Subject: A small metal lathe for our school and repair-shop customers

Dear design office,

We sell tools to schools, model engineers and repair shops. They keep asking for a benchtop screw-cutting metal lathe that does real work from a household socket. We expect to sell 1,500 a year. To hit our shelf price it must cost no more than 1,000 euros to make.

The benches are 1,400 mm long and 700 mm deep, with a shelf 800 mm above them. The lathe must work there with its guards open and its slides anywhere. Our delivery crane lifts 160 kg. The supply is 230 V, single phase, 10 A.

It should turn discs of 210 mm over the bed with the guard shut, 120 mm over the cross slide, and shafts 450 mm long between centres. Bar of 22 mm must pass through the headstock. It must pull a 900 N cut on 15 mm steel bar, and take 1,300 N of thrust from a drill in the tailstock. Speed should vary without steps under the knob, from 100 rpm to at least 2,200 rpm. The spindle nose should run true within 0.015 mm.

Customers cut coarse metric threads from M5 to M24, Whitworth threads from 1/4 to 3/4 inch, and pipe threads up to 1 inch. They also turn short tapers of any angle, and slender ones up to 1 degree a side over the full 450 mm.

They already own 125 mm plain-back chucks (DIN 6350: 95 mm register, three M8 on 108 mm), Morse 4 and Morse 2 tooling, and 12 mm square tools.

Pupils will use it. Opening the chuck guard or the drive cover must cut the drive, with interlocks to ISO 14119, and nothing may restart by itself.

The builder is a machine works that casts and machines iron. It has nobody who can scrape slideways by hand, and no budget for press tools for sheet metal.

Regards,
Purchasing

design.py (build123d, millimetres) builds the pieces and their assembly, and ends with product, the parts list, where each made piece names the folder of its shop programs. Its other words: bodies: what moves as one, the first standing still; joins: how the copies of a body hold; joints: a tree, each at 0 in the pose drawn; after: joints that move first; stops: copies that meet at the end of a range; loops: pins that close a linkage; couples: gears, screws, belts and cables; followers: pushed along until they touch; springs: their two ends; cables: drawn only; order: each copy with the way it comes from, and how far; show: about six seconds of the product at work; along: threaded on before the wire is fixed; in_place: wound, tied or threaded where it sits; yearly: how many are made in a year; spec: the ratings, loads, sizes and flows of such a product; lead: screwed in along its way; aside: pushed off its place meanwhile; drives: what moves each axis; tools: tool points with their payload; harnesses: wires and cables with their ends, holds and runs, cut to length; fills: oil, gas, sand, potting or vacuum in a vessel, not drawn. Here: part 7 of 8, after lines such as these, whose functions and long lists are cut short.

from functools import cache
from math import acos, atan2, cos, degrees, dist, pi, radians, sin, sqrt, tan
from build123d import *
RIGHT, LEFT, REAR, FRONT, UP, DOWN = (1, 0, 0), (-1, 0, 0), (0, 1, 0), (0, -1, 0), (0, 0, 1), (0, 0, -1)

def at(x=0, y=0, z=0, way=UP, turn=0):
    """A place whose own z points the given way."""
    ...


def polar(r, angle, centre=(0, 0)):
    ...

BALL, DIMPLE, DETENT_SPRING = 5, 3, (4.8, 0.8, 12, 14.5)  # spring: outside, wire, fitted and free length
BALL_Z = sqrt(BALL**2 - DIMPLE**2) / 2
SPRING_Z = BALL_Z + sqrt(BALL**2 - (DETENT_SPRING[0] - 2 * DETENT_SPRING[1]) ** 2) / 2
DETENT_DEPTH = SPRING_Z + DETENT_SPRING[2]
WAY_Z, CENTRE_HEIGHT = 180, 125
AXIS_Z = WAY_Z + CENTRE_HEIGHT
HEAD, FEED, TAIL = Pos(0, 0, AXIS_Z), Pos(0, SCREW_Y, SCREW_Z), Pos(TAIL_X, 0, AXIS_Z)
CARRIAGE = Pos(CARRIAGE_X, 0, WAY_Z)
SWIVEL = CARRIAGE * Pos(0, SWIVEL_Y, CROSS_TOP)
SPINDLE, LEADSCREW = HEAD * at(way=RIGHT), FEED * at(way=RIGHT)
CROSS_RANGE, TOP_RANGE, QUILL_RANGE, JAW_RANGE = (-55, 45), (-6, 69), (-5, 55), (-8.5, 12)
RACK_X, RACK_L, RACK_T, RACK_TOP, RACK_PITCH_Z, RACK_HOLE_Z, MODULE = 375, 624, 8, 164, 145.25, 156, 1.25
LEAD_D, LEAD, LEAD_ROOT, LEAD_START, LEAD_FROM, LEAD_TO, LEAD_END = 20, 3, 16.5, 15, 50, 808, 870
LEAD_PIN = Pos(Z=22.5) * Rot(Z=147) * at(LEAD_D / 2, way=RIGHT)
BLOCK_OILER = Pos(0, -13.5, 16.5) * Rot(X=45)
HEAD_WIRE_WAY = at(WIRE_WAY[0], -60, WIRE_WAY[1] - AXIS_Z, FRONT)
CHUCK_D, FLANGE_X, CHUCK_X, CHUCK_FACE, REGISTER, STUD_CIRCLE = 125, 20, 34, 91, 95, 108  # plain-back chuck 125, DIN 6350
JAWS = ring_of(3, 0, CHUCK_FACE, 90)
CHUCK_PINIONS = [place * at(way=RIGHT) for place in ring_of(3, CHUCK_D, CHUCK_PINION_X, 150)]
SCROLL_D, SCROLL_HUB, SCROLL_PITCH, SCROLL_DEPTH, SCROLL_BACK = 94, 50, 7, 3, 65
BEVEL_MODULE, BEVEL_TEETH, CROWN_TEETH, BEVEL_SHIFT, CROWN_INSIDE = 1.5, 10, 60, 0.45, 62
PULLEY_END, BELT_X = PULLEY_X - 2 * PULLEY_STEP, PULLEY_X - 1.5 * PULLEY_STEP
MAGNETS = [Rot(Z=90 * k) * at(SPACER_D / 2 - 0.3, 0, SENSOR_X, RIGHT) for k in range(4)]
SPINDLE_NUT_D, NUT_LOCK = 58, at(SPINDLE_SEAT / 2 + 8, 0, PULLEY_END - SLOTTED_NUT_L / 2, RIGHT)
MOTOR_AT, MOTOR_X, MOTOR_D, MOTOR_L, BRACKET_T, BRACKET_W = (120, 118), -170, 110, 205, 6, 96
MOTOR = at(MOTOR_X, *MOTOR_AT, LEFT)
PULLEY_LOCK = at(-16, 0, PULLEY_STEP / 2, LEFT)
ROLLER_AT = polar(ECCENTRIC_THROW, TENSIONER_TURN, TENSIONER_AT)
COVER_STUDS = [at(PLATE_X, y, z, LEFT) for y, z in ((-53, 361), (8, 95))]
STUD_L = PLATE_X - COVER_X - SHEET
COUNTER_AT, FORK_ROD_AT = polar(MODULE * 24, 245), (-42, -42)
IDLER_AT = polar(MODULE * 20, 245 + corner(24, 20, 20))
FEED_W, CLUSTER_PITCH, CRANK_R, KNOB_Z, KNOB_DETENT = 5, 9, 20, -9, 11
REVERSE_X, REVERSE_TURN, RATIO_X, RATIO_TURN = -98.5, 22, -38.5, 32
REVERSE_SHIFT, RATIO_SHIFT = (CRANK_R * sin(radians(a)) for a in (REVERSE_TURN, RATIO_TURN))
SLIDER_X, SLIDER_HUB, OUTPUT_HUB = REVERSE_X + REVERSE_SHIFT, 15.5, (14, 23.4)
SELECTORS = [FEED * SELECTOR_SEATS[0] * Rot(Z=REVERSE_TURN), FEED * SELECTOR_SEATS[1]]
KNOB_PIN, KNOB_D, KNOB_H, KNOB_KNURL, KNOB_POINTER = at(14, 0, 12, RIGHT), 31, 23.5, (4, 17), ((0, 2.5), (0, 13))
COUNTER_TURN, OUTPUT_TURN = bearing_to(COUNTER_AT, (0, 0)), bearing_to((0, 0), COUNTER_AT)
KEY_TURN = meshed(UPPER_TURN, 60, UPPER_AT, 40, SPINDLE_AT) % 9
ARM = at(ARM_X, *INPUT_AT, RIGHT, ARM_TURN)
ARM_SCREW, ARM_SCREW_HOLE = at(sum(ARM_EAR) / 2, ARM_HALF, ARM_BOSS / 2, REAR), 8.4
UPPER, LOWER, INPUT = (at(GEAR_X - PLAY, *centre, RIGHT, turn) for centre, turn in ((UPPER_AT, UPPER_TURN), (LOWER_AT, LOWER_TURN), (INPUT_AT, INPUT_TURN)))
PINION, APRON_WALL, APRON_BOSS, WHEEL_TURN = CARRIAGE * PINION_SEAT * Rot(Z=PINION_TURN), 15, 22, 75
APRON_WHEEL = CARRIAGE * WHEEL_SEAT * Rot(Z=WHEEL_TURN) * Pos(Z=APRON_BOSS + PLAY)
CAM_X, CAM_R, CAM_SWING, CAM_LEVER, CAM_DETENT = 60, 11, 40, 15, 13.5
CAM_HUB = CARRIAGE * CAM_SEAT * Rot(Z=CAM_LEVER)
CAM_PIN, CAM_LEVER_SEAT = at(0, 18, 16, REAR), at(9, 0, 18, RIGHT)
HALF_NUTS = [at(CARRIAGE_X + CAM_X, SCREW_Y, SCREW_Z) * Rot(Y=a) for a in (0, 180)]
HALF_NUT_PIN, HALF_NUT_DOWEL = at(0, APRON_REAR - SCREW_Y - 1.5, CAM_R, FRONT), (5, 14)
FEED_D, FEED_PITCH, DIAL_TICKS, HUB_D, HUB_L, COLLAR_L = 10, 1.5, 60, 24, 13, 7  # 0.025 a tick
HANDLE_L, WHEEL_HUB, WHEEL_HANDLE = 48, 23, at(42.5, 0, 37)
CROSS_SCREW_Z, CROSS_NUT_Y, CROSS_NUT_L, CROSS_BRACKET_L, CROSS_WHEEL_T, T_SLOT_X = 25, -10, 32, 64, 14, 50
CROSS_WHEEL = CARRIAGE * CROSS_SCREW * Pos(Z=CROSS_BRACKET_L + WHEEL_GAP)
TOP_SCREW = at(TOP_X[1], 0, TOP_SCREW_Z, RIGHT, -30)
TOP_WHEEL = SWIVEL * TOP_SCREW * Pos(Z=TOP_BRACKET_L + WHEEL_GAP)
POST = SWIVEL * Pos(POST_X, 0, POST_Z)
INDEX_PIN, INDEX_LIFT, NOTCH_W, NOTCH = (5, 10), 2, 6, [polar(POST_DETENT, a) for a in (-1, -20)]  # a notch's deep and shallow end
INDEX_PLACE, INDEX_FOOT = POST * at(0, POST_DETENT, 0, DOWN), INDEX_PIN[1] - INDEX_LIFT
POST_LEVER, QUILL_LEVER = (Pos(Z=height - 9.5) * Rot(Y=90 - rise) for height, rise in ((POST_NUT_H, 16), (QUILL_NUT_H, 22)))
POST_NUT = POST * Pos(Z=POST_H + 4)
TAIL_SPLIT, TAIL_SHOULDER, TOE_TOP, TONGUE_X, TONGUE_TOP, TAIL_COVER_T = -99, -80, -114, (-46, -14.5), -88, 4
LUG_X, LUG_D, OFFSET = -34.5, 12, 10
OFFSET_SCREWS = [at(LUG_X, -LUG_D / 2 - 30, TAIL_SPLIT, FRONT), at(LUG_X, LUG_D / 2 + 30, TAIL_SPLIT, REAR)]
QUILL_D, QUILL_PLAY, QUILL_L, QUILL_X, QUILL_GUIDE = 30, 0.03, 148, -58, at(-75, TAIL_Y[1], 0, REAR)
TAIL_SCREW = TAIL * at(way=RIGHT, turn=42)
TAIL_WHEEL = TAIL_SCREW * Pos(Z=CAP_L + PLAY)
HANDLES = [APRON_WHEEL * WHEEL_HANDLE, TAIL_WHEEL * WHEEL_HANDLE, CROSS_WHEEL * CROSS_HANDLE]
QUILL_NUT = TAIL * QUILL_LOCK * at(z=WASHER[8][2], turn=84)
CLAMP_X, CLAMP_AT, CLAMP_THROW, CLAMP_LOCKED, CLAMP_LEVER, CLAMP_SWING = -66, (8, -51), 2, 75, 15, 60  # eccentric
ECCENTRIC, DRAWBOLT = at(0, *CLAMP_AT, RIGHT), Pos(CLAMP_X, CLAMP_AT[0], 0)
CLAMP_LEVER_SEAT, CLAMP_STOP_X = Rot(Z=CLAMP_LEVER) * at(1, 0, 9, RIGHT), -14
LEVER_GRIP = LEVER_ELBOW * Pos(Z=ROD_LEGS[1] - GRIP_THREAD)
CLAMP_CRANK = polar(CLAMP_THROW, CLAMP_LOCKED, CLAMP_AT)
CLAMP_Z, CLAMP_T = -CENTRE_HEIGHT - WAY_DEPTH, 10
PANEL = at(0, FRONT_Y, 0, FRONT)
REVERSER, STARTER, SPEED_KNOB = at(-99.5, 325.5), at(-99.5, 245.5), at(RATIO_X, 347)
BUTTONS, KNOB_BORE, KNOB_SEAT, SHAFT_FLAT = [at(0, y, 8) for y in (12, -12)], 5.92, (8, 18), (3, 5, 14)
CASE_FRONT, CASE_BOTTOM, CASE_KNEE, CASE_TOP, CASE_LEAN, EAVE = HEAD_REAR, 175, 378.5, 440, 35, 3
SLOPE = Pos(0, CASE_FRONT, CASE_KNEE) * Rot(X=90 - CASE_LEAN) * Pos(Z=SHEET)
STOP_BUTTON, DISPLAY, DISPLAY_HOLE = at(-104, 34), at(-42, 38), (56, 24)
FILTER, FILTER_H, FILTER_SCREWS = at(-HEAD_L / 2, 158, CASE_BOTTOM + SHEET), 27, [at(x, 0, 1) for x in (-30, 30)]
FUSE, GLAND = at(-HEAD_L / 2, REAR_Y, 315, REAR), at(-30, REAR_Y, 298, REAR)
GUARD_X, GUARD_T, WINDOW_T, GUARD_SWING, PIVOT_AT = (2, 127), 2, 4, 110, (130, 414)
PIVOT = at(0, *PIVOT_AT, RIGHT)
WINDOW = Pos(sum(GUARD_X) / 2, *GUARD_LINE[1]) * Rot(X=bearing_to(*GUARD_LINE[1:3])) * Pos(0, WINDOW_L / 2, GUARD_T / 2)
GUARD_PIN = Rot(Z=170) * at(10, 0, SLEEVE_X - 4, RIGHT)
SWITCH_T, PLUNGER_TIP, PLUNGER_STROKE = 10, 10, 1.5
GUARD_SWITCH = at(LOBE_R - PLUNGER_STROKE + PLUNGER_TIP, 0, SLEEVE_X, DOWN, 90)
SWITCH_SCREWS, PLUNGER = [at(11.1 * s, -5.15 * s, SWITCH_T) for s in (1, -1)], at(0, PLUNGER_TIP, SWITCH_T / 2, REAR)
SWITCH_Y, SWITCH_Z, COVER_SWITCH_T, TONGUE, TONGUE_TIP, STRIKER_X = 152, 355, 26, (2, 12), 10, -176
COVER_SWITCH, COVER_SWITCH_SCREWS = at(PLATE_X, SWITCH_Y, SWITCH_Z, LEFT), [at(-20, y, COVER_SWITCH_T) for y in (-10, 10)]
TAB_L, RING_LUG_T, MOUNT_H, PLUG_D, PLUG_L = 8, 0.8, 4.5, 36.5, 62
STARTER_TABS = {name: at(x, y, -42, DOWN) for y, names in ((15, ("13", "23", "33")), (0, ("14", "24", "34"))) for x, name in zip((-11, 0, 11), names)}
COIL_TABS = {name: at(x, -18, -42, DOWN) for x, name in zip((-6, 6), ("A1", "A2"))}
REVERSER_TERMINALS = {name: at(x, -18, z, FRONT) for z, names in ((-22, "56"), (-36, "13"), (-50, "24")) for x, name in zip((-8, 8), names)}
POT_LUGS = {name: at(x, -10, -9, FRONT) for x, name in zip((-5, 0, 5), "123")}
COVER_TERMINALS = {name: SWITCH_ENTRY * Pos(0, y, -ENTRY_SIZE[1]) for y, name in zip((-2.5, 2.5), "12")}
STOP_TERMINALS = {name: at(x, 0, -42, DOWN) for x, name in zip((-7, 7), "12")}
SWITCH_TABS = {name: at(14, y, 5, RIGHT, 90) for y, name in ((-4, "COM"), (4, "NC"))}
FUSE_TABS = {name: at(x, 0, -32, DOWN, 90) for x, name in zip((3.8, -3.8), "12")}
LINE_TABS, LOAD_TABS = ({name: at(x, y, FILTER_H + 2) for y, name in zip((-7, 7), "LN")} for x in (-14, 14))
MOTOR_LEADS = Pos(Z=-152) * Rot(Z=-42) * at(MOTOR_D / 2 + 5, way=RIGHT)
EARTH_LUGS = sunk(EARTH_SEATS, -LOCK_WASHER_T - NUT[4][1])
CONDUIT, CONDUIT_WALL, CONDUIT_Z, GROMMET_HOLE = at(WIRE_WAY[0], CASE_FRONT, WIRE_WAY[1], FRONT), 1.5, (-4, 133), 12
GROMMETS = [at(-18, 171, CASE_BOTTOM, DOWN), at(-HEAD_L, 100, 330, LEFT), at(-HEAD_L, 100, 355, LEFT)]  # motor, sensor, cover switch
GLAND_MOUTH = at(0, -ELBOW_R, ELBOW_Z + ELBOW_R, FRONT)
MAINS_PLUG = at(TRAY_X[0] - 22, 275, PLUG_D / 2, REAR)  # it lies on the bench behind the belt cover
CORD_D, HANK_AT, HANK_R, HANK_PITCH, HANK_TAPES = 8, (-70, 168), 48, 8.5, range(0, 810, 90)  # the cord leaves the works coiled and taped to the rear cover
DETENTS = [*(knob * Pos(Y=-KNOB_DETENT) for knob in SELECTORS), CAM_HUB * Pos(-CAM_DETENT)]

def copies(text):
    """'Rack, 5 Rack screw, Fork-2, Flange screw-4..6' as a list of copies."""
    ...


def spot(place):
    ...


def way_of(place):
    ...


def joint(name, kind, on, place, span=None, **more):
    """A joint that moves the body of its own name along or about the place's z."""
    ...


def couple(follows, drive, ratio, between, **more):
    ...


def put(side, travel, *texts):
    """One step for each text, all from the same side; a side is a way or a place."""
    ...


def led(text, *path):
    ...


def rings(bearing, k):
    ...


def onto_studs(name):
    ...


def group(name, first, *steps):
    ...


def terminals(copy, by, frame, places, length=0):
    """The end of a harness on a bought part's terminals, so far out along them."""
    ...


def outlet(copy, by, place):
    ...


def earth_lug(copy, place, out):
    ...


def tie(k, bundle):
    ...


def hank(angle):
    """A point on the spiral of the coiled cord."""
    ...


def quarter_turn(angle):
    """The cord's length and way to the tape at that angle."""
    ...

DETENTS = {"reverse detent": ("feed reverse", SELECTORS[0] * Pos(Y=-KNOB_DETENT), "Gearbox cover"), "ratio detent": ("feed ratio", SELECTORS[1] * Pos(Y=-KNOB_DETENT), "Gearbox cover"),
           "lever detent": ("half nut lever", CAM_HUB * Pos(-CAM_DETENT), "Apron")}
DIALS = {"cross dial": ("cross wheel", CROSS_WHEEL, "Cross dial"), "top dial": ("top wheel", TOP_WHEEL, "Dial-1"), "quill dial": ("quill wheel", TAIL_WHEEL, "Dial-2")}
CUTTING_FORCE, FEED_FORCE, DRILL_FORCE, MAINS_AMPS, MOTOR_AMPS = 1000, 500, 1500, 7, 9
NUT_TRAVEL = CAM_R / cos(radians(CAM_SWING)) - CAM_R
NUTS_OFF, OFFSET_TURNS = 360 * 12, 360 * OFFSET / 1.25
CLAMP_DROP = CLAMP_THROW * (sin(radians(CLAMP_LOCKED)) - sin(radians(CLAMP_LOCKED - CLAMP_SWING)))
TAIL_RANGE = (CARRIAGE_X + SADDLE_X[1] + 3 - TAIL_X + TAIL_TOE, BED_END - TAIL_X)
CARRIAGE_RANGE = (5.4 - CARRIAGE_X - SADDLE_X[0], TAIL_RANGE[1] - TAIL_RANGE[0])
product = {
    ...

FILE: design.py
    # What is set and then screwed fast (swing arm, gear axles, tensioner, switch key, gibs, locks, quill clamp, tool screws) counts to the body that carries it
    "bodies": {name: copies(text) for name, text in {
        "frame": "Bed",
        "spindle": "Spindle, 2 Spindle bearing cone, Spindle spacer, 4 Magnet, Spindle key, Spindle gear, Spindle pulley, Spindle nut, Spindle nut screw, Lock pad-2, "
                   "Chuck, 3 Chuck pinion screw, Chuck cover, 3 Chuck cover screw, Chuck oiler, 3 Chuck stud, 3 Chuck nut",
        "scroll": "Chuck scroll",
        **{f"chuck pinion {k}": f"Chuck pinion-{k}" for k in (1, 2, 3)},
        **{f"jaw {k}": f"Chuck jaw {k}" for k in (1, 2, 3)},
        "motor": "Motor shaft, Motor key, Motor pulley, Motor pulley screw",
        "tension roller": "Tensioner roller, 2 Roller bearing outer",
        "upper change gears": "Gear bush-1, Change gear 60, Change gear 30",
        "lower change gears": "Gear bush-2, Change gear 75, Change gear 20",
        "input shaft": "Input shaft, Gearbox bearing inner-1, Gearbox circlip-1, Input collar, Input key, Change gear 80, Gear spacer, End washer-1, End screw-1",
        "idler": "Idler pinion",
        "countershaft": "Countershaft, Countershaft key",
        "reversing gear": "Reversing gear",
        "cluster": "Cluster hub, Cluster gear 32, Cluster gear 24",
        "leadscrew": "Leadscrew, Leadscrew pin, Leadscrew nut, Leadscrew nut screw, Lock pad-1, 2 Block bearing shaft ring, Output shaft, Output gear 32, Output gear 24, 2 Output key, Gearbox bearing inner-2, Gearbox circlip-2",
        **{name: f"Selector shaft-{k}, Selector seal-{k}, Selector crank-{k}, Selector pin-{k}, Selector knob-{k}, Knob pin-{k}" for k, name in ((1, "feed reverse"), (2, "feed ratio"))},
        "reverse fork": "Shift fork-1",
        "ratio fork": "Shift fork-2",
        "carriage": "Saddle, 4 Saddle oiler, 2 Follow rest screw, Rear strip, 3 Rear strip screw, 2 Jack screw, 2 Jack nut, 2 Front strip, 4 Front strip screw, Carriage lock, Carriage lock screw, "
                    "2 Vee wiper, 2 Vee wiper plate, 2 Flat wiper, 2 Flat wiper plate, 8 Wiper screw, Apron, 2 Apron screw, Pinion bush, 3 Pinion bush screw, Half nut gib, 3 Apron gib screw, "
                    "3 Apron gib nut, Apron cover, 3 Apron cover screw, Apron oiler, Pinion bracket, 2 Pinion bracket screw, 2 Pinion bracket dowel, Lever plate, 2 Plate rivet, "
                    "Cross bracket, 2 Cross bracket screw, 2 Feed bush, 2 Feed bearing housing ring",
        "rack pinion": "Rack pinion, Pinion oiler, Apron gear, Apron gear key, Pinion circlip",
        "apron wheel": "Handwheel pinion, Handwheel-1, Handwheel key-1, Handwheel washer-1, Handwheel nut-1, Handle screw-1",
        "half nut lever": "Half nut cam, Half nut hub, Hub pin, Half nut lever, Detent screw, Detent spring-3",
        "upper half nut": "Half nut-1, Half nut pin-1",
        "lower half nut": "Half nut-2, Half nut pin-2",
        "cross slide": "Cross slide, 2 Cross slide oiler, Cross gib, 3 Cross gib screw, 3 Cross gib nut, Cross lock screw, Cross nut, Cross nut screw, Backlash screw, Swivel ring, 2 T bolt, 2 Swivel washer, 2 Swivel nut",
        "cross wheel": "Cross screw, 2 Feed bearing shaft ring, Cross wheel, Wheel key-1, Wheel shim-1, Dial spring-1, End washer-2, End screw-2, Handle screw-3",
        "swivel": "Swivel disc, 4 Swivel screw, Top slide base, Feed nut",
        "top slide": "Top slide, Top stop screw, 2 Top slide oiler, Top gib, 3 Top gib screw, 3 Top gib nut, Top lock screw, Top bracket, 2 Top bracket screw, "
                     "Feed bush-3, Feed bearing housing ring-3..4, Post stud, Stud lock screw, Post washer, Detent spring-4",
        "top wheel": "Top screw, Feed bearing shaft ring-3..4, Top wheel, 2 Top handle, Wheel key-2, Wheel shim-2, Dial spring-2, End washer-3, End screw-3",
        "tool post": "Tool post, 8 Tool screw",
        "post detent": "Index pin",
        "post clamp": "Post nut, Clamp lever-1",
        "tailstock": "Tailstock base, Offset scale-1, 2 Scale rivet",
        **{f"offset screw {k}": f"Offset screw-{k}" for k in (1, 2)},
        "set-over": "Tailstock body, Offset lug, Tailstock cover, 4 Tailstock cover screw, 2 Tailstock oiler, Quill guide, Quill guide nut, Thrust bearing housing ring, Tailstock cap, "
                    "4 Tailstock cap screw, Quill clamp, Quill clamp washer, Eccentric stop screw, Drawbolt bush, Clamp spring, Offset scale-2, Scale rivet-3..4",
        "quill": "Quill, Quill nut",
        "quill wheel": "Quill screw, Thrust bearing shaft ring, Handwheel-2, Handwheel key-2, Handwheel washer-2, Handwheel nut-2, Handle screw-2, Dial spring-3",
        **{name: dial for name, (_, _, dial) in DIALS.items()},
        **{f"handle {k}": f"Handle-{k}" for k in (1, 2, 3)},
        "quill clamp": "Quill clamp nut, Clamp lever-2",
        "tailstock lever": "Clamp eccentric, Tailstock lever, Lever grip",
        "drawbolt": "Drawbolt, Drawbolt washer, Drawbolt nut",
        "clamp plate": "Clamp plate",
        "chuck guard": "Chuck guard, 2 Guard flange, Guard window, 4 Window screw, 4 Window nut, Guard shaft, Guard cam, Guard cam pin",
        "belt cover": "Belt cover, Cover striker, Switch key, 2 Switch key screw, 2 Switch key nut",
        **{f"cover nut {k}": f"Cover nut-{k}" for k in (1, 2)},
        "guard switch": "Switch plunger-1",
        "cover switch": "Cover switch slide",
        "direction knob": "Reversing switch shaft, Reversing knob",
        "speed knob": "Potentiometer shaft, Speed knob",
        "start button": "Start button",
        "stop button": "Stop button",
        "emergency stop": "Emergency stop mushroom",
        **{name: f"Detent ball-{k}" for k, name in enumerate(DETENTS, 1)},
    }.items()},
    "joins": [[guest, *copies(host), kind] for kind, hosts in {
        "press": {
            "Rack": "2 Rack dowel", "Leadscrew block": "Block oiler, 2 Block dowel", "Leadscrew": "Leadscrew pin", "Headstock": "2 Grease shield, 2 Spindle bearing cup", "Spindle": "2 Spindle bearing cone", "Chuck": "Chuck oiler",
            "Tensioner roller": "2 Roller bearing outer", "Gear axle-1": "Axle oiler-1", "Gear axle-2": "Axle oiler-2",
            "Gearbox housing": "Pilot bush, 2 Countershaft bush, Idler pin, Fork rod, 2 Gearbox bearing outer", "Input shaft": "Gearbox bearing inner-1", "Output shaft": "Gearbox bearing inner-2",
            "Cluster hub": "Cluster gear 32, Cluster gear 24", "Selector crank-1": "Selector shaft-1, Selector pin-1", "Selector crank-2": "Selector shaft-2, Selector pin-2",
            "Selector shaft-1": "Knob pin-1", "Selector shaft-2": "Knob pin-2", "Saddle": "4 Saddle oiler", "Apron": "2 Plate rivet, Apron oiler", "Rack pinion": "Pinion oiler", "Pinion bracket": "2 Pinion bracket dowel",
            "Half nut-1": "Half nut pin-1", "Half nut-2": "Half nut pin-2", "Half nut cam": "Hub pin",
            "Cross slide": "2 Cross slide oiler", "Cross bracket": "2 Feed bush", "Top bracket": "Feed bush-3", "Top slide": "2 Top slide oiler", "Top wheel": "2 Top handle", "Quill": "Quill nut",
            "Tailstock body": "Offset lug, 2 Tailstock oiler, Drawbolt bush, Scale rivet-3..4", "Tailstock base": "2 Scale rivet",
            "Quill screw": "Thrust bearing shaft ring", "Tailstock cap": "Thrust bearing housing ring", "Reversing switch shaft": "Reversing knob", "Potentiometer shaft": "Speed knob",
            "Electrics box": "6 Rear clinch nut, 4 Slope clinch nut, 4 Board standoff, Tensioner nut, 6 Earth stud", "Rear cover": "Earth stud-7",  # these clinch: the sheet flows into their shanks
            "Guard sleeve": "Guard stop pin", "Guard shaft": "Guard cam pin",
        },
        "weld": {"Splash wall": "Splash side, Splash end", "Splash side": "Motor hood", "Chuck guard": "Guard shaft, 2 Guard flange", "Belt cover": "Cover striker",  # MIG stitches
                 "Front plate": "Plate earth stud-1", "Display plate": "Plate earth stud-2"},  # by capacitor discharge
        "glue": {"Spindle spacer": "4 Magnet", "Electrics box": "5 Tie mount", "Front plate": "Tie mount-6", "Headstock": "Conduit, Tie mount-7"},
        "solder": {"Speed board": "Power transistor, 5 Power diode", "Display board": "Display glass"},
        "snap": {"Display plate": "Display bezel"},
        "rests": {"Chip tray": "Bed"},  # in use the owner's four M10 bolts draw bed and tray down on the bench
    }.items() for host, guests in hosts.items() for guest in copies(guests)],
    "joints": [
        joint("spindle", "hinge", "frame", SPINDLE),
        joint("scroll", "hinge", "spindle", SPINDLE * Pos(Z=SCROLL_BACK)),
        *(joint(f"chuck pinion {k}", "hinge", "spindle", SPINDLE * place) for k, place in enumerate(CHUCK_PINIONS, 1)),
        *(joint(f"jaw {k}", "slide", "spindle", SPINDLE * jaw * at(35, 0, -8, RIGHT), JAW_RANGE) for k, jaw in enumerate(JAWS, 1)),
        joint("motor", "hinge", "frame", at(MOTOR_X, *MOTOR_AT, RIGHT)),
        joint("tension roller", "hinge", "frame", at(BELT_X, *ROLLER_AT, RIGHT)),
        joint("upper change gears", "hinge", "frame", UPPER),
        joint("lower change gears", "hinge", "frame", LOWER),
        joint("input shaft", "hinge", "frame", INPUT),
        joint("idler", "hinge", "frame", FEED * at(SLIDER_X, *IDLER_AT, RIGHT)),
        joint("countershaft", "hinge", "frame", FEED * at(SLIDER_X, *COUNTER_AT, RIGHT)),
        joint("reversing gear", "slide", "countershaft", FEED * at(SLIDER_X, *COUNTER_AT, RIGHT), (-2 * REVERSE_SHIFT, 0)),
        joint("cluster", "slide", "countershaft", FEED * at(RATIO_X, *COUNTER_AT, RIGHT), (-RATIO_SHIFT, RATIO_SHIFT)),
        joint("leadscrew", "hinge", "frame", LEADSCREW),
        joint("feed reverse", "hinge", "frame", SELECTORS[0], (-2 * REVERSE_TURN, 0), holds_by=copies("Detent ball-1, Gearbox cover")),
        joint("feed ratio", "hinge", "frame", SELECTORS[1], (-RATIO_TURN, RATIO_TURN), holds_by=copies("Detent ball-2, Gearbox cover")),
        joint("reverse fork", "slide", "frame", FEED * at(SLIDER_X, *FORK_ROD_AT, RIGHT), (-2 * REVERSE_SHIFT, 0)),
        joint("ratio fork", "slide", "frame", FEED * at(RATIO_X, *FORK_ROD_AT, RIGHT), (-RATIO_SHIFT, RATIO_SHIFT)),
        joint("carriage", "slide", "frame", CARRIAGE * at(way=RIGHT), CARRIAGE_RANGE,  # its last stretch brings the tool post beside the chuck's body, under the lifted guard
              after={"cross slide": CROSS_RANGE[0], "chuck guard": GUARD_SWING, "tailstock lever": CLAMP_SWING, "tailstock": TAIL_RANGE[1]}),
        joint("rack pinion", "hinge", "carriage", PINION),
        joint("apron wheel", "hinge", "carriage", APRON_WHEEL),
        joint("half nut lever", "hinge", "carriage", CAM_HUB * Rot(X=180), (0, CAM_SWING), holds_by=copies("Detent ball-3, Apron")),
        joint("upper half nut", "slide", "carriage", HALF_NUTS[0], (0, NUT_TRAVEL)),
        joint("lower half nut", "slide", "carriage", HALF_NUTS[1], (0, NUT_TRAVEL)),
        joint("cross slide", "slide", "carriage", CARRIAGE * at(z=CROSS_SCREW_Z, way=REAR), CROSS_RANGE),
        joint("cross wheel", "hinge", "carriage", CROSS_WHEEL * Rot(X=180)),
        joint("swivel", "hinge", "cross slide", SWIVEL, holds_by=copies("Swivel ring, Swivel disc")),
        joint("top slide", "slide", "swivel", SWIVEL * TOP_SCREW, TOP_RANGE),
        joint("top wheel", "hinge", "top slide", TOP_WHEEL),
        joint("tool post", "hinge", "top slide", POST, after={"post clamp": 90}, holds_by=copies("Index pin, Tool post")),
        joint("post detent", "slide", "top slide", INDEX_PLACE, (0, INDEX_LIFT + 0.1)),
        joint("post clamp", "screw", "top slide", POST_NUT, (0, 3960), pitch=1.5, comes_out=True),
        joint("tailstock", "slide", "frame", TAIL * at(z=-CENTRE_HEIGHT, way=RIGHT), TAIL_RANGE, after={"tailstock lever": CLAMP_SWING}, comes_out=True),
        # To set over, one screw is backed off and the other driven in as far; only the backing off is listed
        *(joint(f"offset screw {k}", "screw", "tailstock", TAIL * place, (0, OFFSET_TURNS), pitch=1.25) for k, place in enumerate(OFFSET_SCREWS, 1)),
        joint("set-over", "slide", "tailstock", TAIL * at(LUG_X, 0, TAIL_SPLIT, REAR), (-OFFSET, OFFSET), after={"tailstock lever": CLAMP_SWING, "offset screw 1": OFFSET_TURNS, "offset screw 2": OFFSET_TURNS}),
        joint("quill", "slide", "set-over", TAIL_SCREW, QUILL_RANGE, after={"quill clamp": 90}),
        joint("quill wheel", "hinge", "set-over", TAIL_SCREW),
        *(joint(f"handle {k}", "hinge", wheel, HANDLES[k - 1] * Pos(Z=HANDLE_L / 2)) for k, wheel in enumerate(("apron wheel", "quill wheel", "cross wheel"), 1)),
        *(joint(name, "hinge", wheel, place * Pos(Z=HUB_L / 2), holds_by=copies(f"Dial spring-{k}, {dial}")) for k, (name, (wheel, place, dial)) in enumerate(DIALS.items(), 1)),
        joint("quill clamp", "screw", "set-over", QUILL_NUT, (0, 3240), pitch=1.25, comes_out=True),
        joint("tailstock lever", "hinge", "set-over", TAIL * ECCENTRIC * Rot(X=180), (0, CLAMP_SWING), holds_by=copies("Clamp eccentric, Drawbolt")),
        joint("drawbolt", "slide", "set-over", TAIL * DRAWBOLT * Pos(Z=TAIL_SPLIT), (-CLAMP_DROP, 0)),
        joint("clamp plate", "slide", "tailstock", TAIL * DRAWBOLT * Pos(Z=CLAMP_Z), (-CLAMP_DROP, 0)),
        joint("chuck guard", "hinge", "frame", PIVOT * Rot(X=180), (0, GUARD_SWING), holds_by="hand"),
        *(joint(f"cover nut {k}", "screw", "frame", stud * Pos(Z=STUD_L), (0, NUTS_OFF), pitch=1.25, comes_out=True) for k, stud in enumerate(COVER_STUDS, 1)),
        joint("belt cover", "slide", "frame", COVER_STUDS[0], (0, STUD_L), after={"cover nut 1": NUTS_OFF, "cover nut 2": NUTS_OFF}, comes_out=True),
        joint("guard switch", "slide", "frame", PIVOT * GUARD_SWITCH * PLUNGER, (-PLUNGER_STROKE - 0.2, 0.2)),
        joint("cover switch", "slide", "frame", COVER_SWITCH * Pos(Z=TONGUE_TIP), (-1, 4)),
        joint("direction knob", "hinge", "frame", PANEL * REVERSER, (-45, 45), holds_by=copies("Reversing switch, Reversing switch shaft")),
        joint("speed knob", "hinge", "frame", PANEL * SPEED_KNOB, (-135, 135), holds_by=copies("Potentiometer, Potentiometer shaft")),
        joint("start button", "slide", "frame", PANEL * STARTER * BUTTONS[0], (-3, 0)),
        joint("stop button", "slide", "frame", PANEL * STARTER * BUTTONS[1], (-3, 0)),
        joint("emergency stop", "slide", "frame", SLOPE * STOP_BUTTON, (-4, 0), holds_by=copies("Emergency stop, Emergency stop mushroom")),
        *(joint(name, "slide", on, place, (0, BALL / 2 - BALL_Z + 0.1)) for name, (on, place, _) in DETENTS.items()),
    ],
    "stops": [{"joint": name, "at": end, "between": copies(between)} for name, ends, between in (
        ("carriage", CARRIAGE_RANGE[:1], "Wiper screw-3, Headstock"),
        ("carriage", CARRIAGE_RANGE[1:], "Flat wiper plate-2, Tailstock base"),
        ("tailstock", TAIL_RANGE[:1], "Tailstock base, Flat wiper plate-2"),
        ("cross slide", CROSS_RANGE, "Cross nut, Saddle"),
        ("top slide", TOP_RANGE, "Top stop screw, Top slide base"),
        ("set-over", (-OFFSET, OFFSET), "Offset lug, Tailstock base"),
        ("quill", QUILL_RANGE, "Quill, Quill guide"),
        ("half nut lever", (0, CAM_SWING), "Half nut cam, Half nut pin"),
        ("tailstock lever", (CLAMP_SWING,), "Clamp eccentric, Eccentric stop screw"),
        ("chuck guard", (0, GUARD_SWING), "Guard cam, Guard stop pin"),
    ) for end in ends],
    "loops": [
        *({"between": [fork, knob], "type": "slot", "at": spot(place * Pos(0, -CRANK_R, -20)), "axis": REAR, "along": UP}
          for fork, knob, place in zip(("reverse fork", "ratio fork"), ("feed reverse", "feed ratio"), SELECTORS)),
        *({"between": ["half nut lever", name], "type": "slot", "at": spot(place * HALF_NUT_PIN * Pos(Z=11)), "axis": REAR, "along": RIGHT} for name, place in zip(("upper half nut", "lower half nut"), HALF_NUTS)),
        {"between": ["drawbolt", "tailstock lever"], "type": "slot", "at": spot(TAIL * Pos(CLAMP_X, *CLAMP_CRANK)), "axis": RIGHT, "along": REAR},
    ],
    # The ratios are those of the slow belt step, the fitted gears, both selectors as they stand and the half nuts shut; shifting or opening changes or breaks them
    "couples": [
        couple("motor", "spindle", None, "Motor pulley, Spindle pulley", belt="Belt-1"),
        couple("tension roller", "spindle", None, "Tensioner roller, Spindle pulley", belt="Belt-1", crossed=True),
        couple("scroll", "chuck pinion 1", -BEVEL_TEETH / CROWN_TEETH, "Chuck scroll, Chuck pinion-1"),
        *(couple(f"chuck pinion {k}", "scroll", -CROWN_TEETH / BEVEL_TEETH, f"Chuck pinion-{k}, Chuck scroll") for k in (2, 3)),
        *(couple(f"jaw {k}", "scroll", -SCROLL_PITCH / 360, f"Chuck jaw {k}, Chuck scroll") for k in (1, 2, 3)),
        couple("upper change gears", "spindle", -40 / 60, "Change gear 60, Spindle gear"),
        couple("lower change gears", "upper change gears", -30 / 75, "Change gear 75, Change gear 30"),
        couple("input shaft", "lower change gears", -20 / 80, "Change gear 80, Change gear 20"),
        couple("idler", "input shaft", -24 / 16, "Idler pinion, Input shaft"),
        couple("countershaft", "idler", -16 / 24, "Reversing gear, Idler pinion"),
        couple("leadscrew", "countershaft", -32 / 16, "Output shaft, Cluster gear 32"),
        couple("reversing gear", "reverse fork", 1, "Reversing gear, Shift fork-1"),
        couple("cluster", "ratio fork", 1, "Cluster gear 32, Shift fork-2"),
        couple("carriage", "leadscrew", -LEAD / 360, "Half nut, Leadscrew"),
        couple("rack pinion", "carriage", degrees(2 / (MODULE * 14)), "Rack pinion, Rack"),
        couple("apron wheel", "rack pinion", -47 / 17, "Handwheel pinion, Apron gear"),
        couple("cross slide", "cross wheel", FEED_PITCH / 360, "Cross nut, Cross screw", left=True),
        couple("top slide", "top wheel", FEED_PITCH / 360, "Feed nut, Top screw"),
        couple("quill", "quill wheel", FEED_PITCH / 360, "Quill nut, Quill screw", left=True),
    ],
    "followers": [
        *({"joint": name, "between": [f"Detent ball-{k}", f"{track}-1"], "toward": -1} for k, (name, (_, _, track)) in enumerate(DETENTS.items(), 1)),
        {"joint": "post detent", "between": copies("Index pin, Tool post"), "toward": -1},
        {"joint": "guard switch", "between": copies("Switch plunger-1, Guard cam"), "toward": 1},
        {"joint": "cover switch", "between": copies("Cover switch slide, Switch key"), "toward": 1},
        {"joint": "clamp plate", "between": copies("Clamp plate, Drawbolt washer"), "toward": -1},
    ],
    "springs": [
        *({"copy": f"Detent spring-{k}", "from": [on, spot(place * Pos(Z=DETENT_DEPTH))], "to": [name, spot(place * Pos(Z=SPRING_Z))]} for k, (name, (on, place, _)) in enumerate(DETENTS.items(), 1)),
        {"copy": "Detent spring-4", "from": ["top slide", spot(INDEX_PLACE * Pos(Z=INDEX_FOOT + DETENT_SPRING[2]))], "to": ["post detent", spot(INDEX_PLACE * Pos(Z=INDEX_FOOT))]},
        {"copy": "Clamp spring-1", "from": ["set-over", spot(TAIL * DRAWBOLT * Pos(Z=TAIL_SPLIT))], "to": ["clamp plate", spot(TAIL * DRAWBOLT * Pos(Z=CLAMP_Z + CLAMP_T))]},
    ],
    # 1100 W at 4000 rpm is 2.6 N m; the slow step gears it down 3.16 times, less 5% in the belt
    "drives": [{"joint": "spindle", "by": copies("Motor, Motor shaft"), "rated": 7.9, "peak": 12, "speed": 7500, "brake": False}],
    "tools": [{"on": "Chuck-1", "at": [CHUCK_FACE + 26, 0, AXIS_Z], "payload_kg": 10}, {"on": "Tool post-1", "at": spot(POST * Pos(-25, 50, 24)), "payload_kg": 0.5},
              {"on": "Quill-1", "at": spot(TAIL * Pos(QUILL_X - QUILL_L)), "payload_kg": 10}],
    "fills": [{"in": "Gearbox housing-1", "of": "mineral oil", "litres": 0.15}],
    "order": [
        {"put": ["Bed-1"]}, *put(FRONT, 40, "Rack", "5 Rack screw", "2 Rack dowel"),
        group("headstock", "Headstock", *put(RIGHT, 40, "Grease shield-1", "Spindle bearing cup-1"), *put(LEFT, 40, "Grease shield-2", "Spindle bearing cup-2"), *put(UP, 20, "2 Grease nipple"),
              group("spindle", "Spindle", *put(LEFT, 250, "Bearing cover-1", "Spindle bearing cone-1")), *put(RIGHT, 250, "@spindle"),
              *(led(f"Bearing cover screw-{k}", (12.5, 0, 0), (0, *polar(120, 120 * k - 60))) for k in (1, 2, 3)),
              group("spacer", "Spindle spacer", *(put(SPINDLE * place, 10, f"Magnet-{k}")[0] for k, place in enumerate(MAGNETS, 1))),
              *put(LEFT, 130, "Spindle bearing cone-2", "Bearing cover-2", "Bearing cover screw-4..6", "@spacer"), *put(SPINDLE * Rot(Z=KEY_TURN) * at(way=RIGHT), 20, "Spindle key"),
              *put(LEFT, 80, "Spindle gear")),
        *put(UP, 60, "@headstock"), *put(DOWN, 190, "4 Headstock screw"), *put(RIGHT, 20, "Chip plate", "2 Chip plate screw"), *put(DOWN, 40, "Chip tray"),
        group("gearbox", "Gearbox housing", *put(RIGHT, 30, "Countershaft bush-1"), led("Pilot bush", (-20, 0, 0), (0, -110, 0)), *put(FRONT, 110, "Idler pinion"), *put(LEFT, 80, "Idler pin"),
              group("input shaft", "Input shaft", *put(LEFT, 70, "Gearbox bearing inner-1, Gearbox bearing outer-1", "Gearbox circlip-1")), *put(LEFT, 90, "@input shaft"),
              *put(FRONT, 90, "Output gear 32"),
              group("output shaft", "Output shaft", *put(LEADSCREW * Rot(Z=OUTPUT_TURN) * at(way=RIGHT), 20, "2 Output key"),
                    *put(RIGHT, 70, "Output gear 24", "Gearbox bearing inner-2, Gearbox bearing outer-2", "Gearbox circlip-2")), *put(RIGHT, 90, "@output shaft"),
              group("cluster", "Cluster hub", *put(RIGHT, 30, "Cluster gear 32", "Cluster gear 24")),
              led("@cluster", (0, *polar(5, OUTPUT_TURN)), (0, -90, 0)), led("Reversing gear", (0, -90, 0)),
              group("countershaft", "Countershaft", *put(at(way=RIGHT, turn=COUNTER_TURN) * at(way=RIGHT), 10, "Countershaft key")), *put(LEFT, 150, "@countershaft", "Countershaft bush-2"),
              *put(FRONT, 50, "2 Shift fork"), *put(LEFT, 150, "Fork rod"),
              group("pedestal", "Pedestal", *put(RIGHT, 20, "Shaft seal-1")), *put(LEFT, 70, "@pedestal", "3 Flange screw"),
              group("output flange", "Output flange", *put(LEFT, 20, "Shaft seal-2")), *put(RIGHT, 50, "@output flange", "Flange screw-4..6", "Oil plug washer-1", "Oil plug-1"), *put(DOWN, 20, "Oil plug washer-2", "Drain plug")),
        group("gearbox cover", "Gearbox cover", *put(FRONT, 20, "Sight glass washer", "Sight glass, Sight glass reflector, Sight glass pane"), *(step for k, place in enumerate(SELECTORS, 1) for step in (
            group(f"selector {k}", f"Selector crank-{k}", *put(FRONT, 40, f"Selector shaft-{k}", f"Selector seal-{k}"), *put(REAR, 20, f"Selector pin-{k}")), *put(REAR, 40, f"@selector {k}"),
            group(f"knob {k}", f"Selector knob-{k}", *put(REAR, 20, f"Detent spring-{k}", f"Detent ball-{k}")), *put(FRONT, 30, f"@knob {k}"), *put(place * KNOB_PIN, 130, f"Knob pin-{k}")))),
        *put(UP, 50, "Saddle", "4 Saddle oiler", "2 Follow rest screw"), *put(REAR, 50, "Rear strip"), *put(FRONT, 70, "2 Front strip", "Carriage lock"),
        *put(DOWN, 25, "3 Rear strip screw", "2 Jack screw", "2 Jack nut", "4 Front strip screw"), *put(UP, 50, "Carriage lock screw"),
        *put(LEFT, 20, "Vee wiper-1, Flat wiper-1", "Vee wiper plate-1, Flat wiper plate-1", "4 Wiper screw"), *put(RIGHT, 20, "Vee wiper-2, Flat wiper-2", "Vee wiper plate-2, Flat wiper plate-2", "Wiper screw-5..8"),
        group("apron", "Apron", *put(UP, 50, "Apron oiler"), *put(FRONT, 30, "Pinion bush", "3 Pinion bush screw"), *put(REAR, 100, "Handwheel pinion"),
              group("rack pinion", "Rack pinion", *put(FRONT, 90, "Pinion oiler", "Pinion bracket", "Apron cover"), *put(PINION * at(way=RIGHT), 15, "Apron gear key"), *put(FRONT, 50, "Apron gear")),
              *put(REAR, 60, "@rack pinion", "2 Pinion bracket dowel", "2 Pinion bracket screw", "3 Apron cover screw"), *put(FRONT, 10, "Pinion circlip"),
              *put(APRON_WHEEL * at(way=RIGHT), 15, "Handwheel key-1"), *put(FRONT, 70, "Handwheel-1", "Handwheel washer-1", "Handwheel nut-1", "Handle-1", "Handle screw-1"),
              *put(REAR, 60, "Half nut cam"), *put(UP, 70, "Half nut-1"), *put(DOWN, 50, "Half nut-2"), *put(FRONT, 50, "2 Half nut pin", "Lever plate", "2 Plate rivet"), *put(DOWN, 70, "Half nut gib"),
              *put(RIGHT, 20, "3 Apron gib nut"), *put(RIGHT, 45, "3 Apron gib screw"),
              *put(FRONT, 35, "Half nut hub", "Detent ball-3", "Detent spring-3", "Detent screw"), *put(CAM_HUB * CAM_PIN, 45, "Hub pin"), *put(CAM_HUB * CAM_LEVER_SEAT, 20, "Half nut lever"),
              {"put": ["Leadscrew-1"], "from": LEFT, "travel": 585, "lead": LEAD, "at": spot(LEADSCREW)}),
        group("leadscrew nut", "Leadscrew nut", *put(REAR, 10, "Lock pad-1", "Leadscrew nut screw")),
        *put(FRONT, 120, "@apron"), *put(UP, 50, "2 Apron screw"),
        led("@gearbox", (-35, 0, 0), (0, -120, 0)), *put(FRONT, 120, "4 Gearbox screw", "Gearbox gasket", "@gearbox cover", "5 Gearbox cover screw"), *put(LEADSCREW * LEAD_PIN, 30, "Leadscrew pin"),
        *put(RIGHT, 70, rings("Block", 1), "Leadscrew block"), *put(FRONT, 30, "2 Block screw", "2 Block dowel"), *put(BLOCK_OILER, 15, "Block oiler"), *put(RIGHT, 40, rings("Block", 2), "@leadscrew nut"),
        *put(UP, 40, "Cross nut"), {"put": ["Cross slide-1"], "from": REAR, "travel": 220, "aside": {"Cross nut-1": (0, 0, -3.3)}}, *put(REAR, 220, "Cross gib"), *put(UP, 30, "Cross nut screw", "Backlash screw", "2 Cross slide oiler"),
        *put(FRONT, 180, "Cross screw"), *put(RIGHT, 50, "3 Cross gib screw", "3 Cross gib nut", "Cross lock screw"),
        group("cross bracket", "Cross bracket", *put(REAR, 20, "Feed bush-1"), *put(FRONT, 20, "Feed bush-2")),
        *put(FRONT, 110, rings("Feed", 1), "@cross bracket", "2 Cross bracket screw", rings("Feed", 2)), *put(CROSS_WHEEL * at(way=RIGHT), 15, "Wheel key-1"),
        group("cross wheel", "Cross wheel", *put(CROSS_WHEEL * at(way=LEFT), 15, "Dial spring-1"), *put(REAR, 20, "Cross dial"), *put(FRONT, 70, "Handle-3", "Handle screw-3")),
        *put(FRONT, 40, "@cross wheel", "Wheel shim-1", "End washer-2", "End screw-2"), *put(REAR, 170, "2 T bolt"),
        *put(UP, 40, "Swivel disc", "Swivel ring", "2 Swivel washer", "2 Swivel nut", "Top slide base", "4 Swivel screw", "Feed nut"),
        *put(RIGHT, 140, "Top slide", "Top gib"), *put(FRONT, 30, "3 Top gib screw", "3 Top gib nut", "Top lock screw", "2 Top slide oiler"), *put(UP, 20, "Top stop screw", "Post stud"), *put(LEFT, 40, "Stud lock screw"),
        group("top bracket", "Top bracket", *put(LEFT, 20, "Feed bush-3")),
        *put(RIGHT, 120, "Top screw", rings("Feed", 3), "@top bracket", "2 Top bracket screw", rings("Feed", 4)), *put(TOP_WHEEL * at(way=RIGHT), 15, "Wheel key-2"),
        group("top wheel", "Top wheel", *put(TOP_WHEEL * at(way=LEFT), 15, "Dial spring-2"), *put(LEFT, 20, "Dial-1"), *put(RIGHT, 20, "2 Top handle")), *put(RIGHT, 50, "@top wheel", "Wheel shim-2", "End washer-3", "End screw-3"),
        *put(UP, 80, "Detent spring-4", "Index pin", "Tool post", "8 Tool screw", "Post washer", "Post nut"), *put(POST_NUT * POST_LEVER, 20, "Clamp lever-1"),
        group("tailstock", "Tailstock body", *put(UP, 15, "2 Tailstock oiler"), *put(DOWN, 90, "Offset lug", "Quill clamp", "Drawbolt", "Drawbolt bush"), *put(RIGHT, 110, "Clamp eccentric"),
              *put(REAR, 30, "Eccentric stop screw"), *put(FRONT, 30, "Tailstock cover", "4 Tailstock cover screw"),
              group("quill", "Quill", *put(RIGHT, 30, "Quill nut")), *put(LEFT, 110, "@quill"), *put(REAR, 30, "Quill guide", "Quill guide nut"),
              *put(UP, 25, "Quill clamp washer", "Quill clamp nut"), *put(QUILL_NUT * QUILL_LEVER, 20, "Clamp lever-2"),
              *put(RIGHT, 100, "Quill screw", "Thrust bearing shaft ring, Thrust bearing housing ring", "Tailstock cap", "4 Tailstock cap screw"), *put(TAIL_WHEEL * at(way=RIGHT), 15, "Handwheel key-2"),
              group("quill wheel", "Handwheel-2", *put(TAIL_WHEEL * at(way=LEFT), 15, "Dial spring-3"), *put(LEFT, 20, "Dial-2"), *put(RIGHT, 70, "Handle-2", "Handle screw-2")),
              *put(RIGHT, 50, "@quill wheel", "Handwheel washer-2", "Handwheel nut-2"), *put(ECCENTRIC * CLAMP_LEVER_SEAT, 60, "Tailstock lever"), *put(ECCENTRIC * CLAMP_LEVER_SEAT * LEVER_GRIP, 30, "Lever grip"),
              *put(DOWN, 100, "Tailstock base", "Clamp spring", "Clamp plate", "Drawbolt washer", "Drawbolt nut"), *put(FRONT, 50, "Offset screw-1"), *put(REAR, 50, "Offset screw-2"),
              *put(RIGHT, 15, "Offset scale-1", "Offset scale-2", "4 Scale rivet")),
        *put(RIGHT, 260, "@tailstock"),
        *put(LEFT, 130, "End plate", "3 End plate screw"),
        group("electrics box", "Electrics box", *put(FRONT, 15, "4 Board standoff"), *put(DOWN, 25, "4 Earth stud"), *put(RIGHT, 25, "Earth stud-5"), *put(LEFT, 25, "Earth stud-6"),
              led("Tensioner nut", (25, 0, 0), (0, 110, 0)), led("4 Tie mount", (-20, 0, 0), (0, 110, 0)), *put(REAR, 130, "Tie mount-5"),
              *(led(f"Rear clinch nut-{span}", (0, -8, 0), (inward, 0, 0), (0, 40, 0)) for span, inward in (("1..3", 30), ("4..6", -30))),
              *(led(f"Slope clinch nut-{span}", (0, *polar(8, -CASE_LEAN)), (inward, 0, 0), (0, 130, 0)) for span, inward in (("1..2", 30), ("3..4", -30))),
              group("heat sink", "Heat sink", *put(RIGHT, 20, "Insulating pad", "Power transistor, 5 Power diode", "6 Power part screw")),
              group("speed board", "Speed board", *put(REAR, 20, "@heat sink"), *put(FRONT, 20, "2 Heat sink screw")),
              led("@speed board", (0, 4, 0), (2.5, 0, 0), (0, 130, 0)), *put(REAR, 130, "4 Board screw", "Mains filter, Filter terminals"), *put(UP, 20, "2 Filter screw"), *put(DOWN, 25, "2 Filter nut"),
              *put(DOWN, 10, "Grommet-1"), *onto_studs("Earth washer"), *onto_studs("Earth nut"),
              group("guard sleeve", "Guard sleeve", *put(LEFT, 25, "Guard stop pin", "Limit switch-1, Switch plunger-1", "2 Limit switch screw")), led("@guard sleeve", (-20, 0, 0), (0, 90, 0)), *put(RIGHT, 20, "2 Guard sleeve screw")),
        *put(REAR, 140, "@electrics box", "4 Electrics box screw", "Frame earth stud", "Earth washer-8", "Earth nut-8"),
        *put(FRONT, 230, "Conduit", "Tie mount-7"), *put(LEFT, 20, "Grommet-2", "Grommet-3"),
        group("chuck guard", "Chuck guard", *put(LEFT, 20, "Guard flange-1"), *put(RIGHT, 20, "Guard flange-2"), *put(REAR, 20, "Guard shaft"),
              *put(WINDOW * Rot(X=180), 15, "Guard window"), *put(WINDOW, 15, "4 Window screw"), *put(WINDOW * Rot(X=180), 10, "4 Window nut")),
        *put(RIGHT, 60, "@chuck guard"), led("Guard cam", (-25, 0, 0), (0, 90, 0)), *put(PIVOT * GUARD_PIN, 24, "Guard cam pin"),
        group("display plate", "Display plate", *put(SLOPE * Rot(X=180), 25, "Plate earth stud-2"),
              *put(SLOPE, 25, "Display bezel, Display mask, Display glass", "Emergency stop disc", "Emergency stop, Emergency stop mushroom"),
              *put(SLOPE * Rot(X=180), 25, "Emergency stop contact", "Display board", "2 Display screw", "Earth washer-10", "Earth nut-10")), *put(SLOPE, 60, "@display plate", "4 Display plate screw"),
        *put(LEFT, 110, "Motor bracket"), *put(REAR, 160, "4 Motor bracket washer", "4 Motor bracket screw"), led("Motor, Motor shaft", (90, 0, 0), (0, 10, -10), (0, 190, 0)), *put(LEFT, 30, "4 Motor washer", "4 Motor screw"), *put(MOTOR * at(way=RIGHT), 15, "Motor key"),
        *put(LEFT, 50, "Motor pulley"), *put(MOTOR * PULLEY_LOCK, 30, "Motor pulley screw"),
        group("tensioner", "Tensioner eccentric", *put(LEFT, 20, "Tensioner axle"),
              group("roller", "Tensioner roller", *put(RIGHT, 20, "Roller bearing inner-1, Roller bearing outer-1"), *put(LEFT, 20, "Roller bearing inner-2, Roller bearing outer-2")),
              *put(LEFT, 45, "@roller", "Roller circlip")), *put(LEFT, 100, "@tensioner", "Tensioner screw"),
        group("speed sensor", "Sensor bracket", *put(REAR, 35, "Speed sensor", "Sensor nut-2"), *put(FRONT, 30, "Sensor nut-1")), *put(REAR, 8, "@speed sensor"), *put(LEFT, 20, "Bracket washer-3..4", "2 Sensor bracket screw"),
        *put(LEFT, 40, "Cover switch, Cover switch slide", "2 Bracket washer", "2 Cover switch screw", "Cover stud, Gear stud"),
        group("swing arm", "Swing arm", *put(RIGHT, 25, "2 Sliding block"), *put(LEFT, 30, "2 Gear axle", "2 Axle oiler"), *put(ARM * ARM_SCREW, 45, "Swing arm screw")),
        *put(LEFT, 100, "@swing arm", "2 Gear bush", "Input collar"), *put(INPUT * at(way=RIGHT), 15, "Input key"),
        *put(LEFT, 100, "Change gear 60", "Change gear 20", "Change gear 80", "Change gear 30", "Change gear 75", "Gear spacer", "End washer-1", "End screw-1", "2 Axle washer", "2 Axle circlip"),
        *put(LEFT, 80, "Spindle pulley", "Spindle nut"), *put(SPINDLE * NUT_LOCK, 20, "Lock pad-2", "Spindle nut screw"),
        {"put": ["Belt-1"], "in_place": "wound"},  # the endless belt is laid over the pulleys with the tensioner swung back
        *put(LEFT, 110, "Gear spacer-2", *(f"Change gear {teeth}" for teeth in (25, 45, 50, "60-2", 65, 70, 85)), "Gear stud washer", "Gear stud nut"),
        group("belt cover", "Belt cover", *put(RIGHT, 70, "Cover striker", "Switch key", "2 Switch key screw"), led("2 Switch key nut", (-15, 0, 0), (0, -40, 0), (70, 0, 0))), *put(LEFT, 130, "@belt cover", "2 Cover nut"),
        *onto_studs("Lug nut"), *put(REAR, 140, "Lug nut-8"), led("Lug nut-10", (0, *polar(20, -CASE_LEAN)), (0, 110, 0)),
        group("rear cover", "Rear cover", *put(REAR, 40, "Earth stud-7", "Fuse holder", "Cable gland"), *put(FRONT, 40, "Fuse holder nut", "Gland nut", "Earth washer-7", "Earth nut-7", "Lug nut-7")),
        *put(REAR, 50, "@rear cover", "6 Rear cover screw"),
        group("splash guard", "Splash wall", *put(LEFT, 50, "Splash side", "Motor hood"), *put(RIGHT, 40, "Splash end")), led("@splash guard", (0, 260, 0)),
        led("2 Splash side screw", (160, 0, 0), (0, 0, 240)), led("2 Splash end screw", (0, 100, 0), (0, 0, 370)), led("Mains plug", (0, 0, 20), (0, 80, 0)),

        group("front plate", "Front plate", *put(REAR, 20, "Plate earth stud-1", "Earth washer-9", "Earth nut-9", "Lug nut-9"), *put(FRONT, 55, "Starter, Start button, Stop button", "2 Starter screw"),
              *put(REAR, 50, "2 Starter nut", "Tie mount-6", "Reversing switch, Reversing switch shaft", "Potentiometer, Potentiometer shaft"), *put(FRONT, 30, "Reversing plate", "Reversing knob", "Potentiometer nut", "Speed knob")),
        *put(FRONT, 80, "@front plate", "6 Front plate screw"),
        group("chuck", "Chuck, Chuck scroll, Chuck jaw 1, Chuck jaw 2, Chuck jaw 3, 3 Chuck pinion, 3 Chuck pinion screw, Chuck cover",
              *put(RIGHT, 15, "Chuck oiler"), *put(LEFT, 20, "3 Chuck cover screw", "3 Chuck stud")), led("@chuck", (130, 0, 0), (0, -330, 0)),
        *(led(f"Chuck nut-{k}", (-8.1, 0, 0), (0, *polar(20, 120 * k - 120)), (150, 0, 0), (0, -360, 0)) for k in (1, 2, 3)),
    ],
    "show": [
        {"move": {"chuck guard": 90, "chuck pinion 1": 3600, "post clamp": 90, "tailstock lever": CLAMP_SWING, "quill clamp": 90}, "seconds": 0.6},
        {"move": {"chuck pinion 1": 0, "tool post": 90, "tailstock": -150, "quill wheel": 8640, "cross wheel": -7200, "top wheel": 7200}, "seconds": 1},
        {"move": {"chuck guard": 0, "post clamp": 0, "tailstock lever": 0, "quill wheel": 0, "cross wheel": 5040, "top wheel": 0, "speed knob": 135}, "seconds": 1},
        {"move": {"quill clamp": 0, "direction knob": -45, "start button": -3}, "seconds": 0.3},
        {"move": {"start button": 0, "speed knob": -120}, "seconds": 0.3},
        {"move": {"spindle": 108000}, "seconds": 4, "steady": True},
        {"move": {"stop button": -3, "half nut lever": CAM_SWING, "cross wheel": 0}, "seconds": 0.6},
    ],
    # Supply: 230 V, 7 A by cord and gland, through 10 A fuse, filter and starter to the speed board; earth to the box, and from there to headstock, motor, both plates and rear cover.
    # Motor: 0 to 180 V DC, 7 A mean and 9 A rms from the speed board through the starter's third pole and the reversing switch. The potentiometer sets the board's speed input.
    # Stop chain: from switched line 14 through the reversing switch's control pole, the motor's thermal cut-out, cover switch, guard switch and emergency stop to coil A1; A2 to switched neutral 24.
    # Each of the five drops the starter, which cuts the mains and parts the armature from the board until Start is pressed again.
    # The chain's end is also the only supply of the board's gate drive and armature relay, so a held or stuck Start cannot run the motor past an open contact.
    # Display board: 5 V, 50 mA from the speed board; it feeds and reads the Hall sensor.
    "harnesses": [
        {"name": "Mains cord", "after": "Belt-1",
         "ends": {"plug": outlet("Mains plug-1", "mould", MAINS_PLUG), "jacket": {"on": "Cable gland-1", "by": "strip", "at": spot(GLAND * Pos(Z=-10)), "along": FRONT},
                  "fuse": terminals("Fuse holder-1", "spade 4.8", FUSE, FUSE_TABS, 1), "filter": terminals("Filter terminals-1", "spade 6.3", FILTER, LINE_TABS, 1),
                  "earth": earth_lug("Earth stud-1", EARTH_LUGS[0], FRONT)},
         "holds": {"gland": {"by": "Cable gland-1", "at": spot(GLAND * GLAND_MOUTH * Pos(Z=7)), "along": DOWN}, "upper": {"at": [-56, 140, 288], "along": LEFT}, "lower": {"at": [-80, 165, 255], "along": DOWN},
                   **{f"tape{angle}": {"by": "tape", "on": "Rear cover-1", "at": hank(angle), "along": LEFT if angle % 180 else UP, "after": "Mains plug-1"} for angle in HANK_TAPES}},
         "runs": [["plug", 366, [-228, 312, 22], [-180, 305, 30], [-85, 240, 58], [-30, 210, 106], "tape0", *(item for angle in HANK_TAPES[1:] for item in quarter_turn(angle)),
                   323, [-13, 215, 235], [-24, 275, 305], [-27, 284, 352], [-28, 254, 377], [-30, 226, 358], "gland", 68, [-30, 213, 307], "jacket"],
                  {"via": ["jacket", 60, [-34, 148, 295], "upper", 56, "lower"], "cover": "sleeve"}, ["upper", 62, [-66, 124, 296], [-68, 126, 313], "fuse"],
                  ["lower", 40, "filter"], ["lower", 125, [-86, 178, 226], [-105, 162, 212], [-116, 140, 195], "earth"]],
         "cables": [{"kind": "3x1.5 mains cable", "d": CORD_D, "from": "plug", "to": "jacket",
                     "cores": [["L_IN", "L", "L", "brown", MAINS_AMPS], ["N_IN", "N", "N", "blue", MAINS_AMPS], ["PE", "PE", "PE", "green-yellow"]]}],
         "wires": [["L_IN", "jacket.L", "fuse.1", "1.5 mm2 brown", MAINS_AMPS], ["L_FUSED", "fuse.2", "filter.L", "1.5 mm2 brown", MAINS_AMPS],
                   ["N_IN", "jacket.N", "filter.N", "1.5 mm2 blue", MAINS_AMPS], ["PE", "jacket.PE", "earth.1", "1.5 mm2 green-yellow"]]},
        {"name": "Main loom", "after": "Belt-1",
         "ends": {"filter": terminals("Filter terminals-1", "spade 6.3", FILTER, LOAD_TABS, 1), "starter": terminals("Starter-1", "spade 6.3", PANEL * STARTER, STARTER_TABS, 1),
                  "drive": {"board": "Speed board-1", "ref": "J1"}, "speed": {"board": "Speed board-1", "ref": "J2"},
                  "knob": terminals("Potentiometer-1", "solder", PANEL * SPEED_KNOB, POT_LUGS, TAB_L) | {"after": "Speed knob-1"}, "reverser": terminals("Reversing switch-1", "ferrule", PANEL * REVERSER, REVERSER_TERMINALS),
                  "motor": outlet("Motor-1", "lead", MOTOR * MOTOR_LEADS), "stop": terminals("Emergency stop contact-1", "ferrule", SLOPE * STOP_BUTTON, STOP_TERMINALS),
                  "coil": terminals("Starter-1", "spade 6.3", PANEL * STARTER, COIL_TABS, 1), "guard": terminals("Limit switch-1", "spade 4.8", PIVOT * GUARD_SWITCH, SWITCH_TABS, 1),
                  "cover": terminals("Cover switch-1", "ferrule", COVER_SWITCH, COVER_TERMINALS),
                  "motor_earth": earth_lug("Earth stud-2", EARTH_LUGS[1], REAR), "box_earth": earth_lug("Earth stud-3", EARTH_LUGS[2], REAR), "plate_earth": earth_lug("Plate earth stud-1", EARTH_LUGS[8], RIGHT)},
         "holds": {"t1": tie(1, 12.5), "t2": tie(2, 12.5), "t4": tie(4, 4), "t6": tie(6, 4) | {"after": "Speed knob-1"}, "t7": tie(7, 4),
                   "floor": {"at": [-20, 142, 212], "along": UP}, "foot": {"at": [-16, 123, 240], "along": UP},
                   "way": {"at": [-66, 102, 346], "along": FRONT}, "top": {"at": [-75, 150, 366], "along": REAR}, "bay": {"at": [-68, -70, 346], "along": FRONT}, "panel": {"at": [-55, -80, 262], "along": DOWN}},
         "runs": [{"via": ["foot", 23, "t1", 30, "t2", 105, [-22, 125, 325], [-50, 124, 343], "way"], "cover": "ties"}, {"via": ["way", 174, spot(CONDUIT), spot(HEAD * HEAD_WIRE_WAY), "bay"], "cover": "sleeve", "in": "Conduit-1"},
                  ["foot", 75, [-30, 135, 228], [-48, 154, 236], "filter"], ["foot", 110, [-32, 118, 205], [-60, 100, 194], [-70, 88, 203], "drive"], ["foot", 37, "floor"],
                  ["floor", 80, [-18, 166, 195], spot(GROMMETS[0]), "motor"], ["floor", 55, [-30, 135, 186], "motor_earth"], ["floor", 55, [-16, 135, 186], "box_earth"],
                  ["way", 120, [-58, 128, 352], [-28, 152, 368], "t4", 110, [-22, 160, 316], [-38, 135, 318], "speed"],
                  ["way", 60, "top"], ["top", 60, [-90, 158, 368], [-104, 145, 373], "stop"],
                  ["top", 78, [-50, 148, 372], [-22, 150, 374], "guard"], ["top", 110, [-100, 150, 355], [-118, 105, 355], spot(GROMMETS[2]), "cover"],
                  ["bay", 140, [-66, -98, 330], [-68, -102, 292], [-88, -102, 282], "reverser"], ["bay", 110, [-55, -98, 340], [-25, -98, 322], "t7", 120, [-17, -86, 268], [-27, -110, 250], [-38, -136, 275], "t6", 36.2, "knob"],
                  {"via": ["bay", 95, [-60, -86, 325], "panel"], "cover": "ties"}, ["panel", 80, [-65, -72, 242], [-90, -70, 250], "starter"], ["panel", 90, [-62, -74, 232], [-88, -72, 227], "coil"],
                  ["panel", 120, [-42, -110, 222], [-53, -136, 212], "plate_earth"]],
         "wires": [*([net, a, b, f"1.5 mm2 {colour}", MAINS_AMPS] for net, a, b, colour in (
                       ("L_FILTERED", "filter.L", "starter.13", "brown"), ("N_FILTERED", "filter.N", "starter.23", "blue"), ("L", "starter.14", "drive.4", "black"), ("N", "starter.24", "drive.5", "blue"))),
                   *([net, a, b, f"1.5 mm2 {colour}", MOTOR_AMPS] for net, a, b, colour in (
                       ("A+_OUT", "drive.3", "starter.33", "white"), ("A+_HELD", "starter.34", "reverser.1", "white"),
                       ("A-", "drive.2", "reverser.3", "grey"), ("M1", "reverser.2", "motor.1", "red"), ("M2", "reverser.4", "motor.2", "black"))),
                   *([net, a, b, f"1 mm2 {colour}", 0.1] for net, a, b, colour in (  # at 14 and 24 both wires share a receptacle for 2.5 mm2, and at the emergency stop a twin ferrule
                       ("L", "starter.14", "reverser.5", "red"), ("STOP1", "reverser.6", "motor.4", "violet"), ("STOP2", "motor.5", "cover.1", "violet"), ("STOP3", "cover.2", "guard.COM", "red"),
                       ("STOP4", "guard.NC", "stop.1", "red"), ("RUN", "stop.2", "coil.A1", "red"), ("RUN", "stop.2", "drive.1", "red"), ("N", "coil.A2", "starter.24", "blue"))),
                   ["PE", "motor.3", "motor_earth.1", "1.5 mm2 green-yellow"], ["PE", "box_earth.1", "plate_earth.1", "1.5 mm2 green-yellow"]],
         "cables": [{"kind": "3x0.14 screened cable 300 V", "d": 4, "from": "speed", "to": "knob", "cores": [["VCC", "1", "3", "brown", 0.01], ["WIPER", "2", "2", "green", 0.01], ["COM", "3", "1", "white", 0.01]]}]},
        {"name": "Cover earth", "after": "Belt-1",
         "ends": {"box": earth_lug("Earth stud-5", EARTH_LUGS[4], DOWN), "cover": earth_lug("Earth stud-7", EARTH_LUGS[6], DOWN)},
         "runs": [["box", 110, [-8, 165, 232], [-24, 172, 215], [-40, 178, 232], "cover"]],
         "wires": [["PE", "box.1", "cover.1", "1.5 mm2 green-yellow"]]},
        {"name": "Display earth", "after": "Belt-1",
         "ends": {"box": earth_lug("Earth stud-6", EARTH_LUGS[5], UP), "plate": earth_lug("Plate earth stud-2", EARTH_LUGS[9], way_of(SLOPE * at(way=REAR)))},
         "runs": [["box", 125, [-122, 162, 402], [-84, 120, 418], "plate"]],
         "wires": [["PE", "box.1", "plate.1", "1.5 mm2 green-yellow"]]},
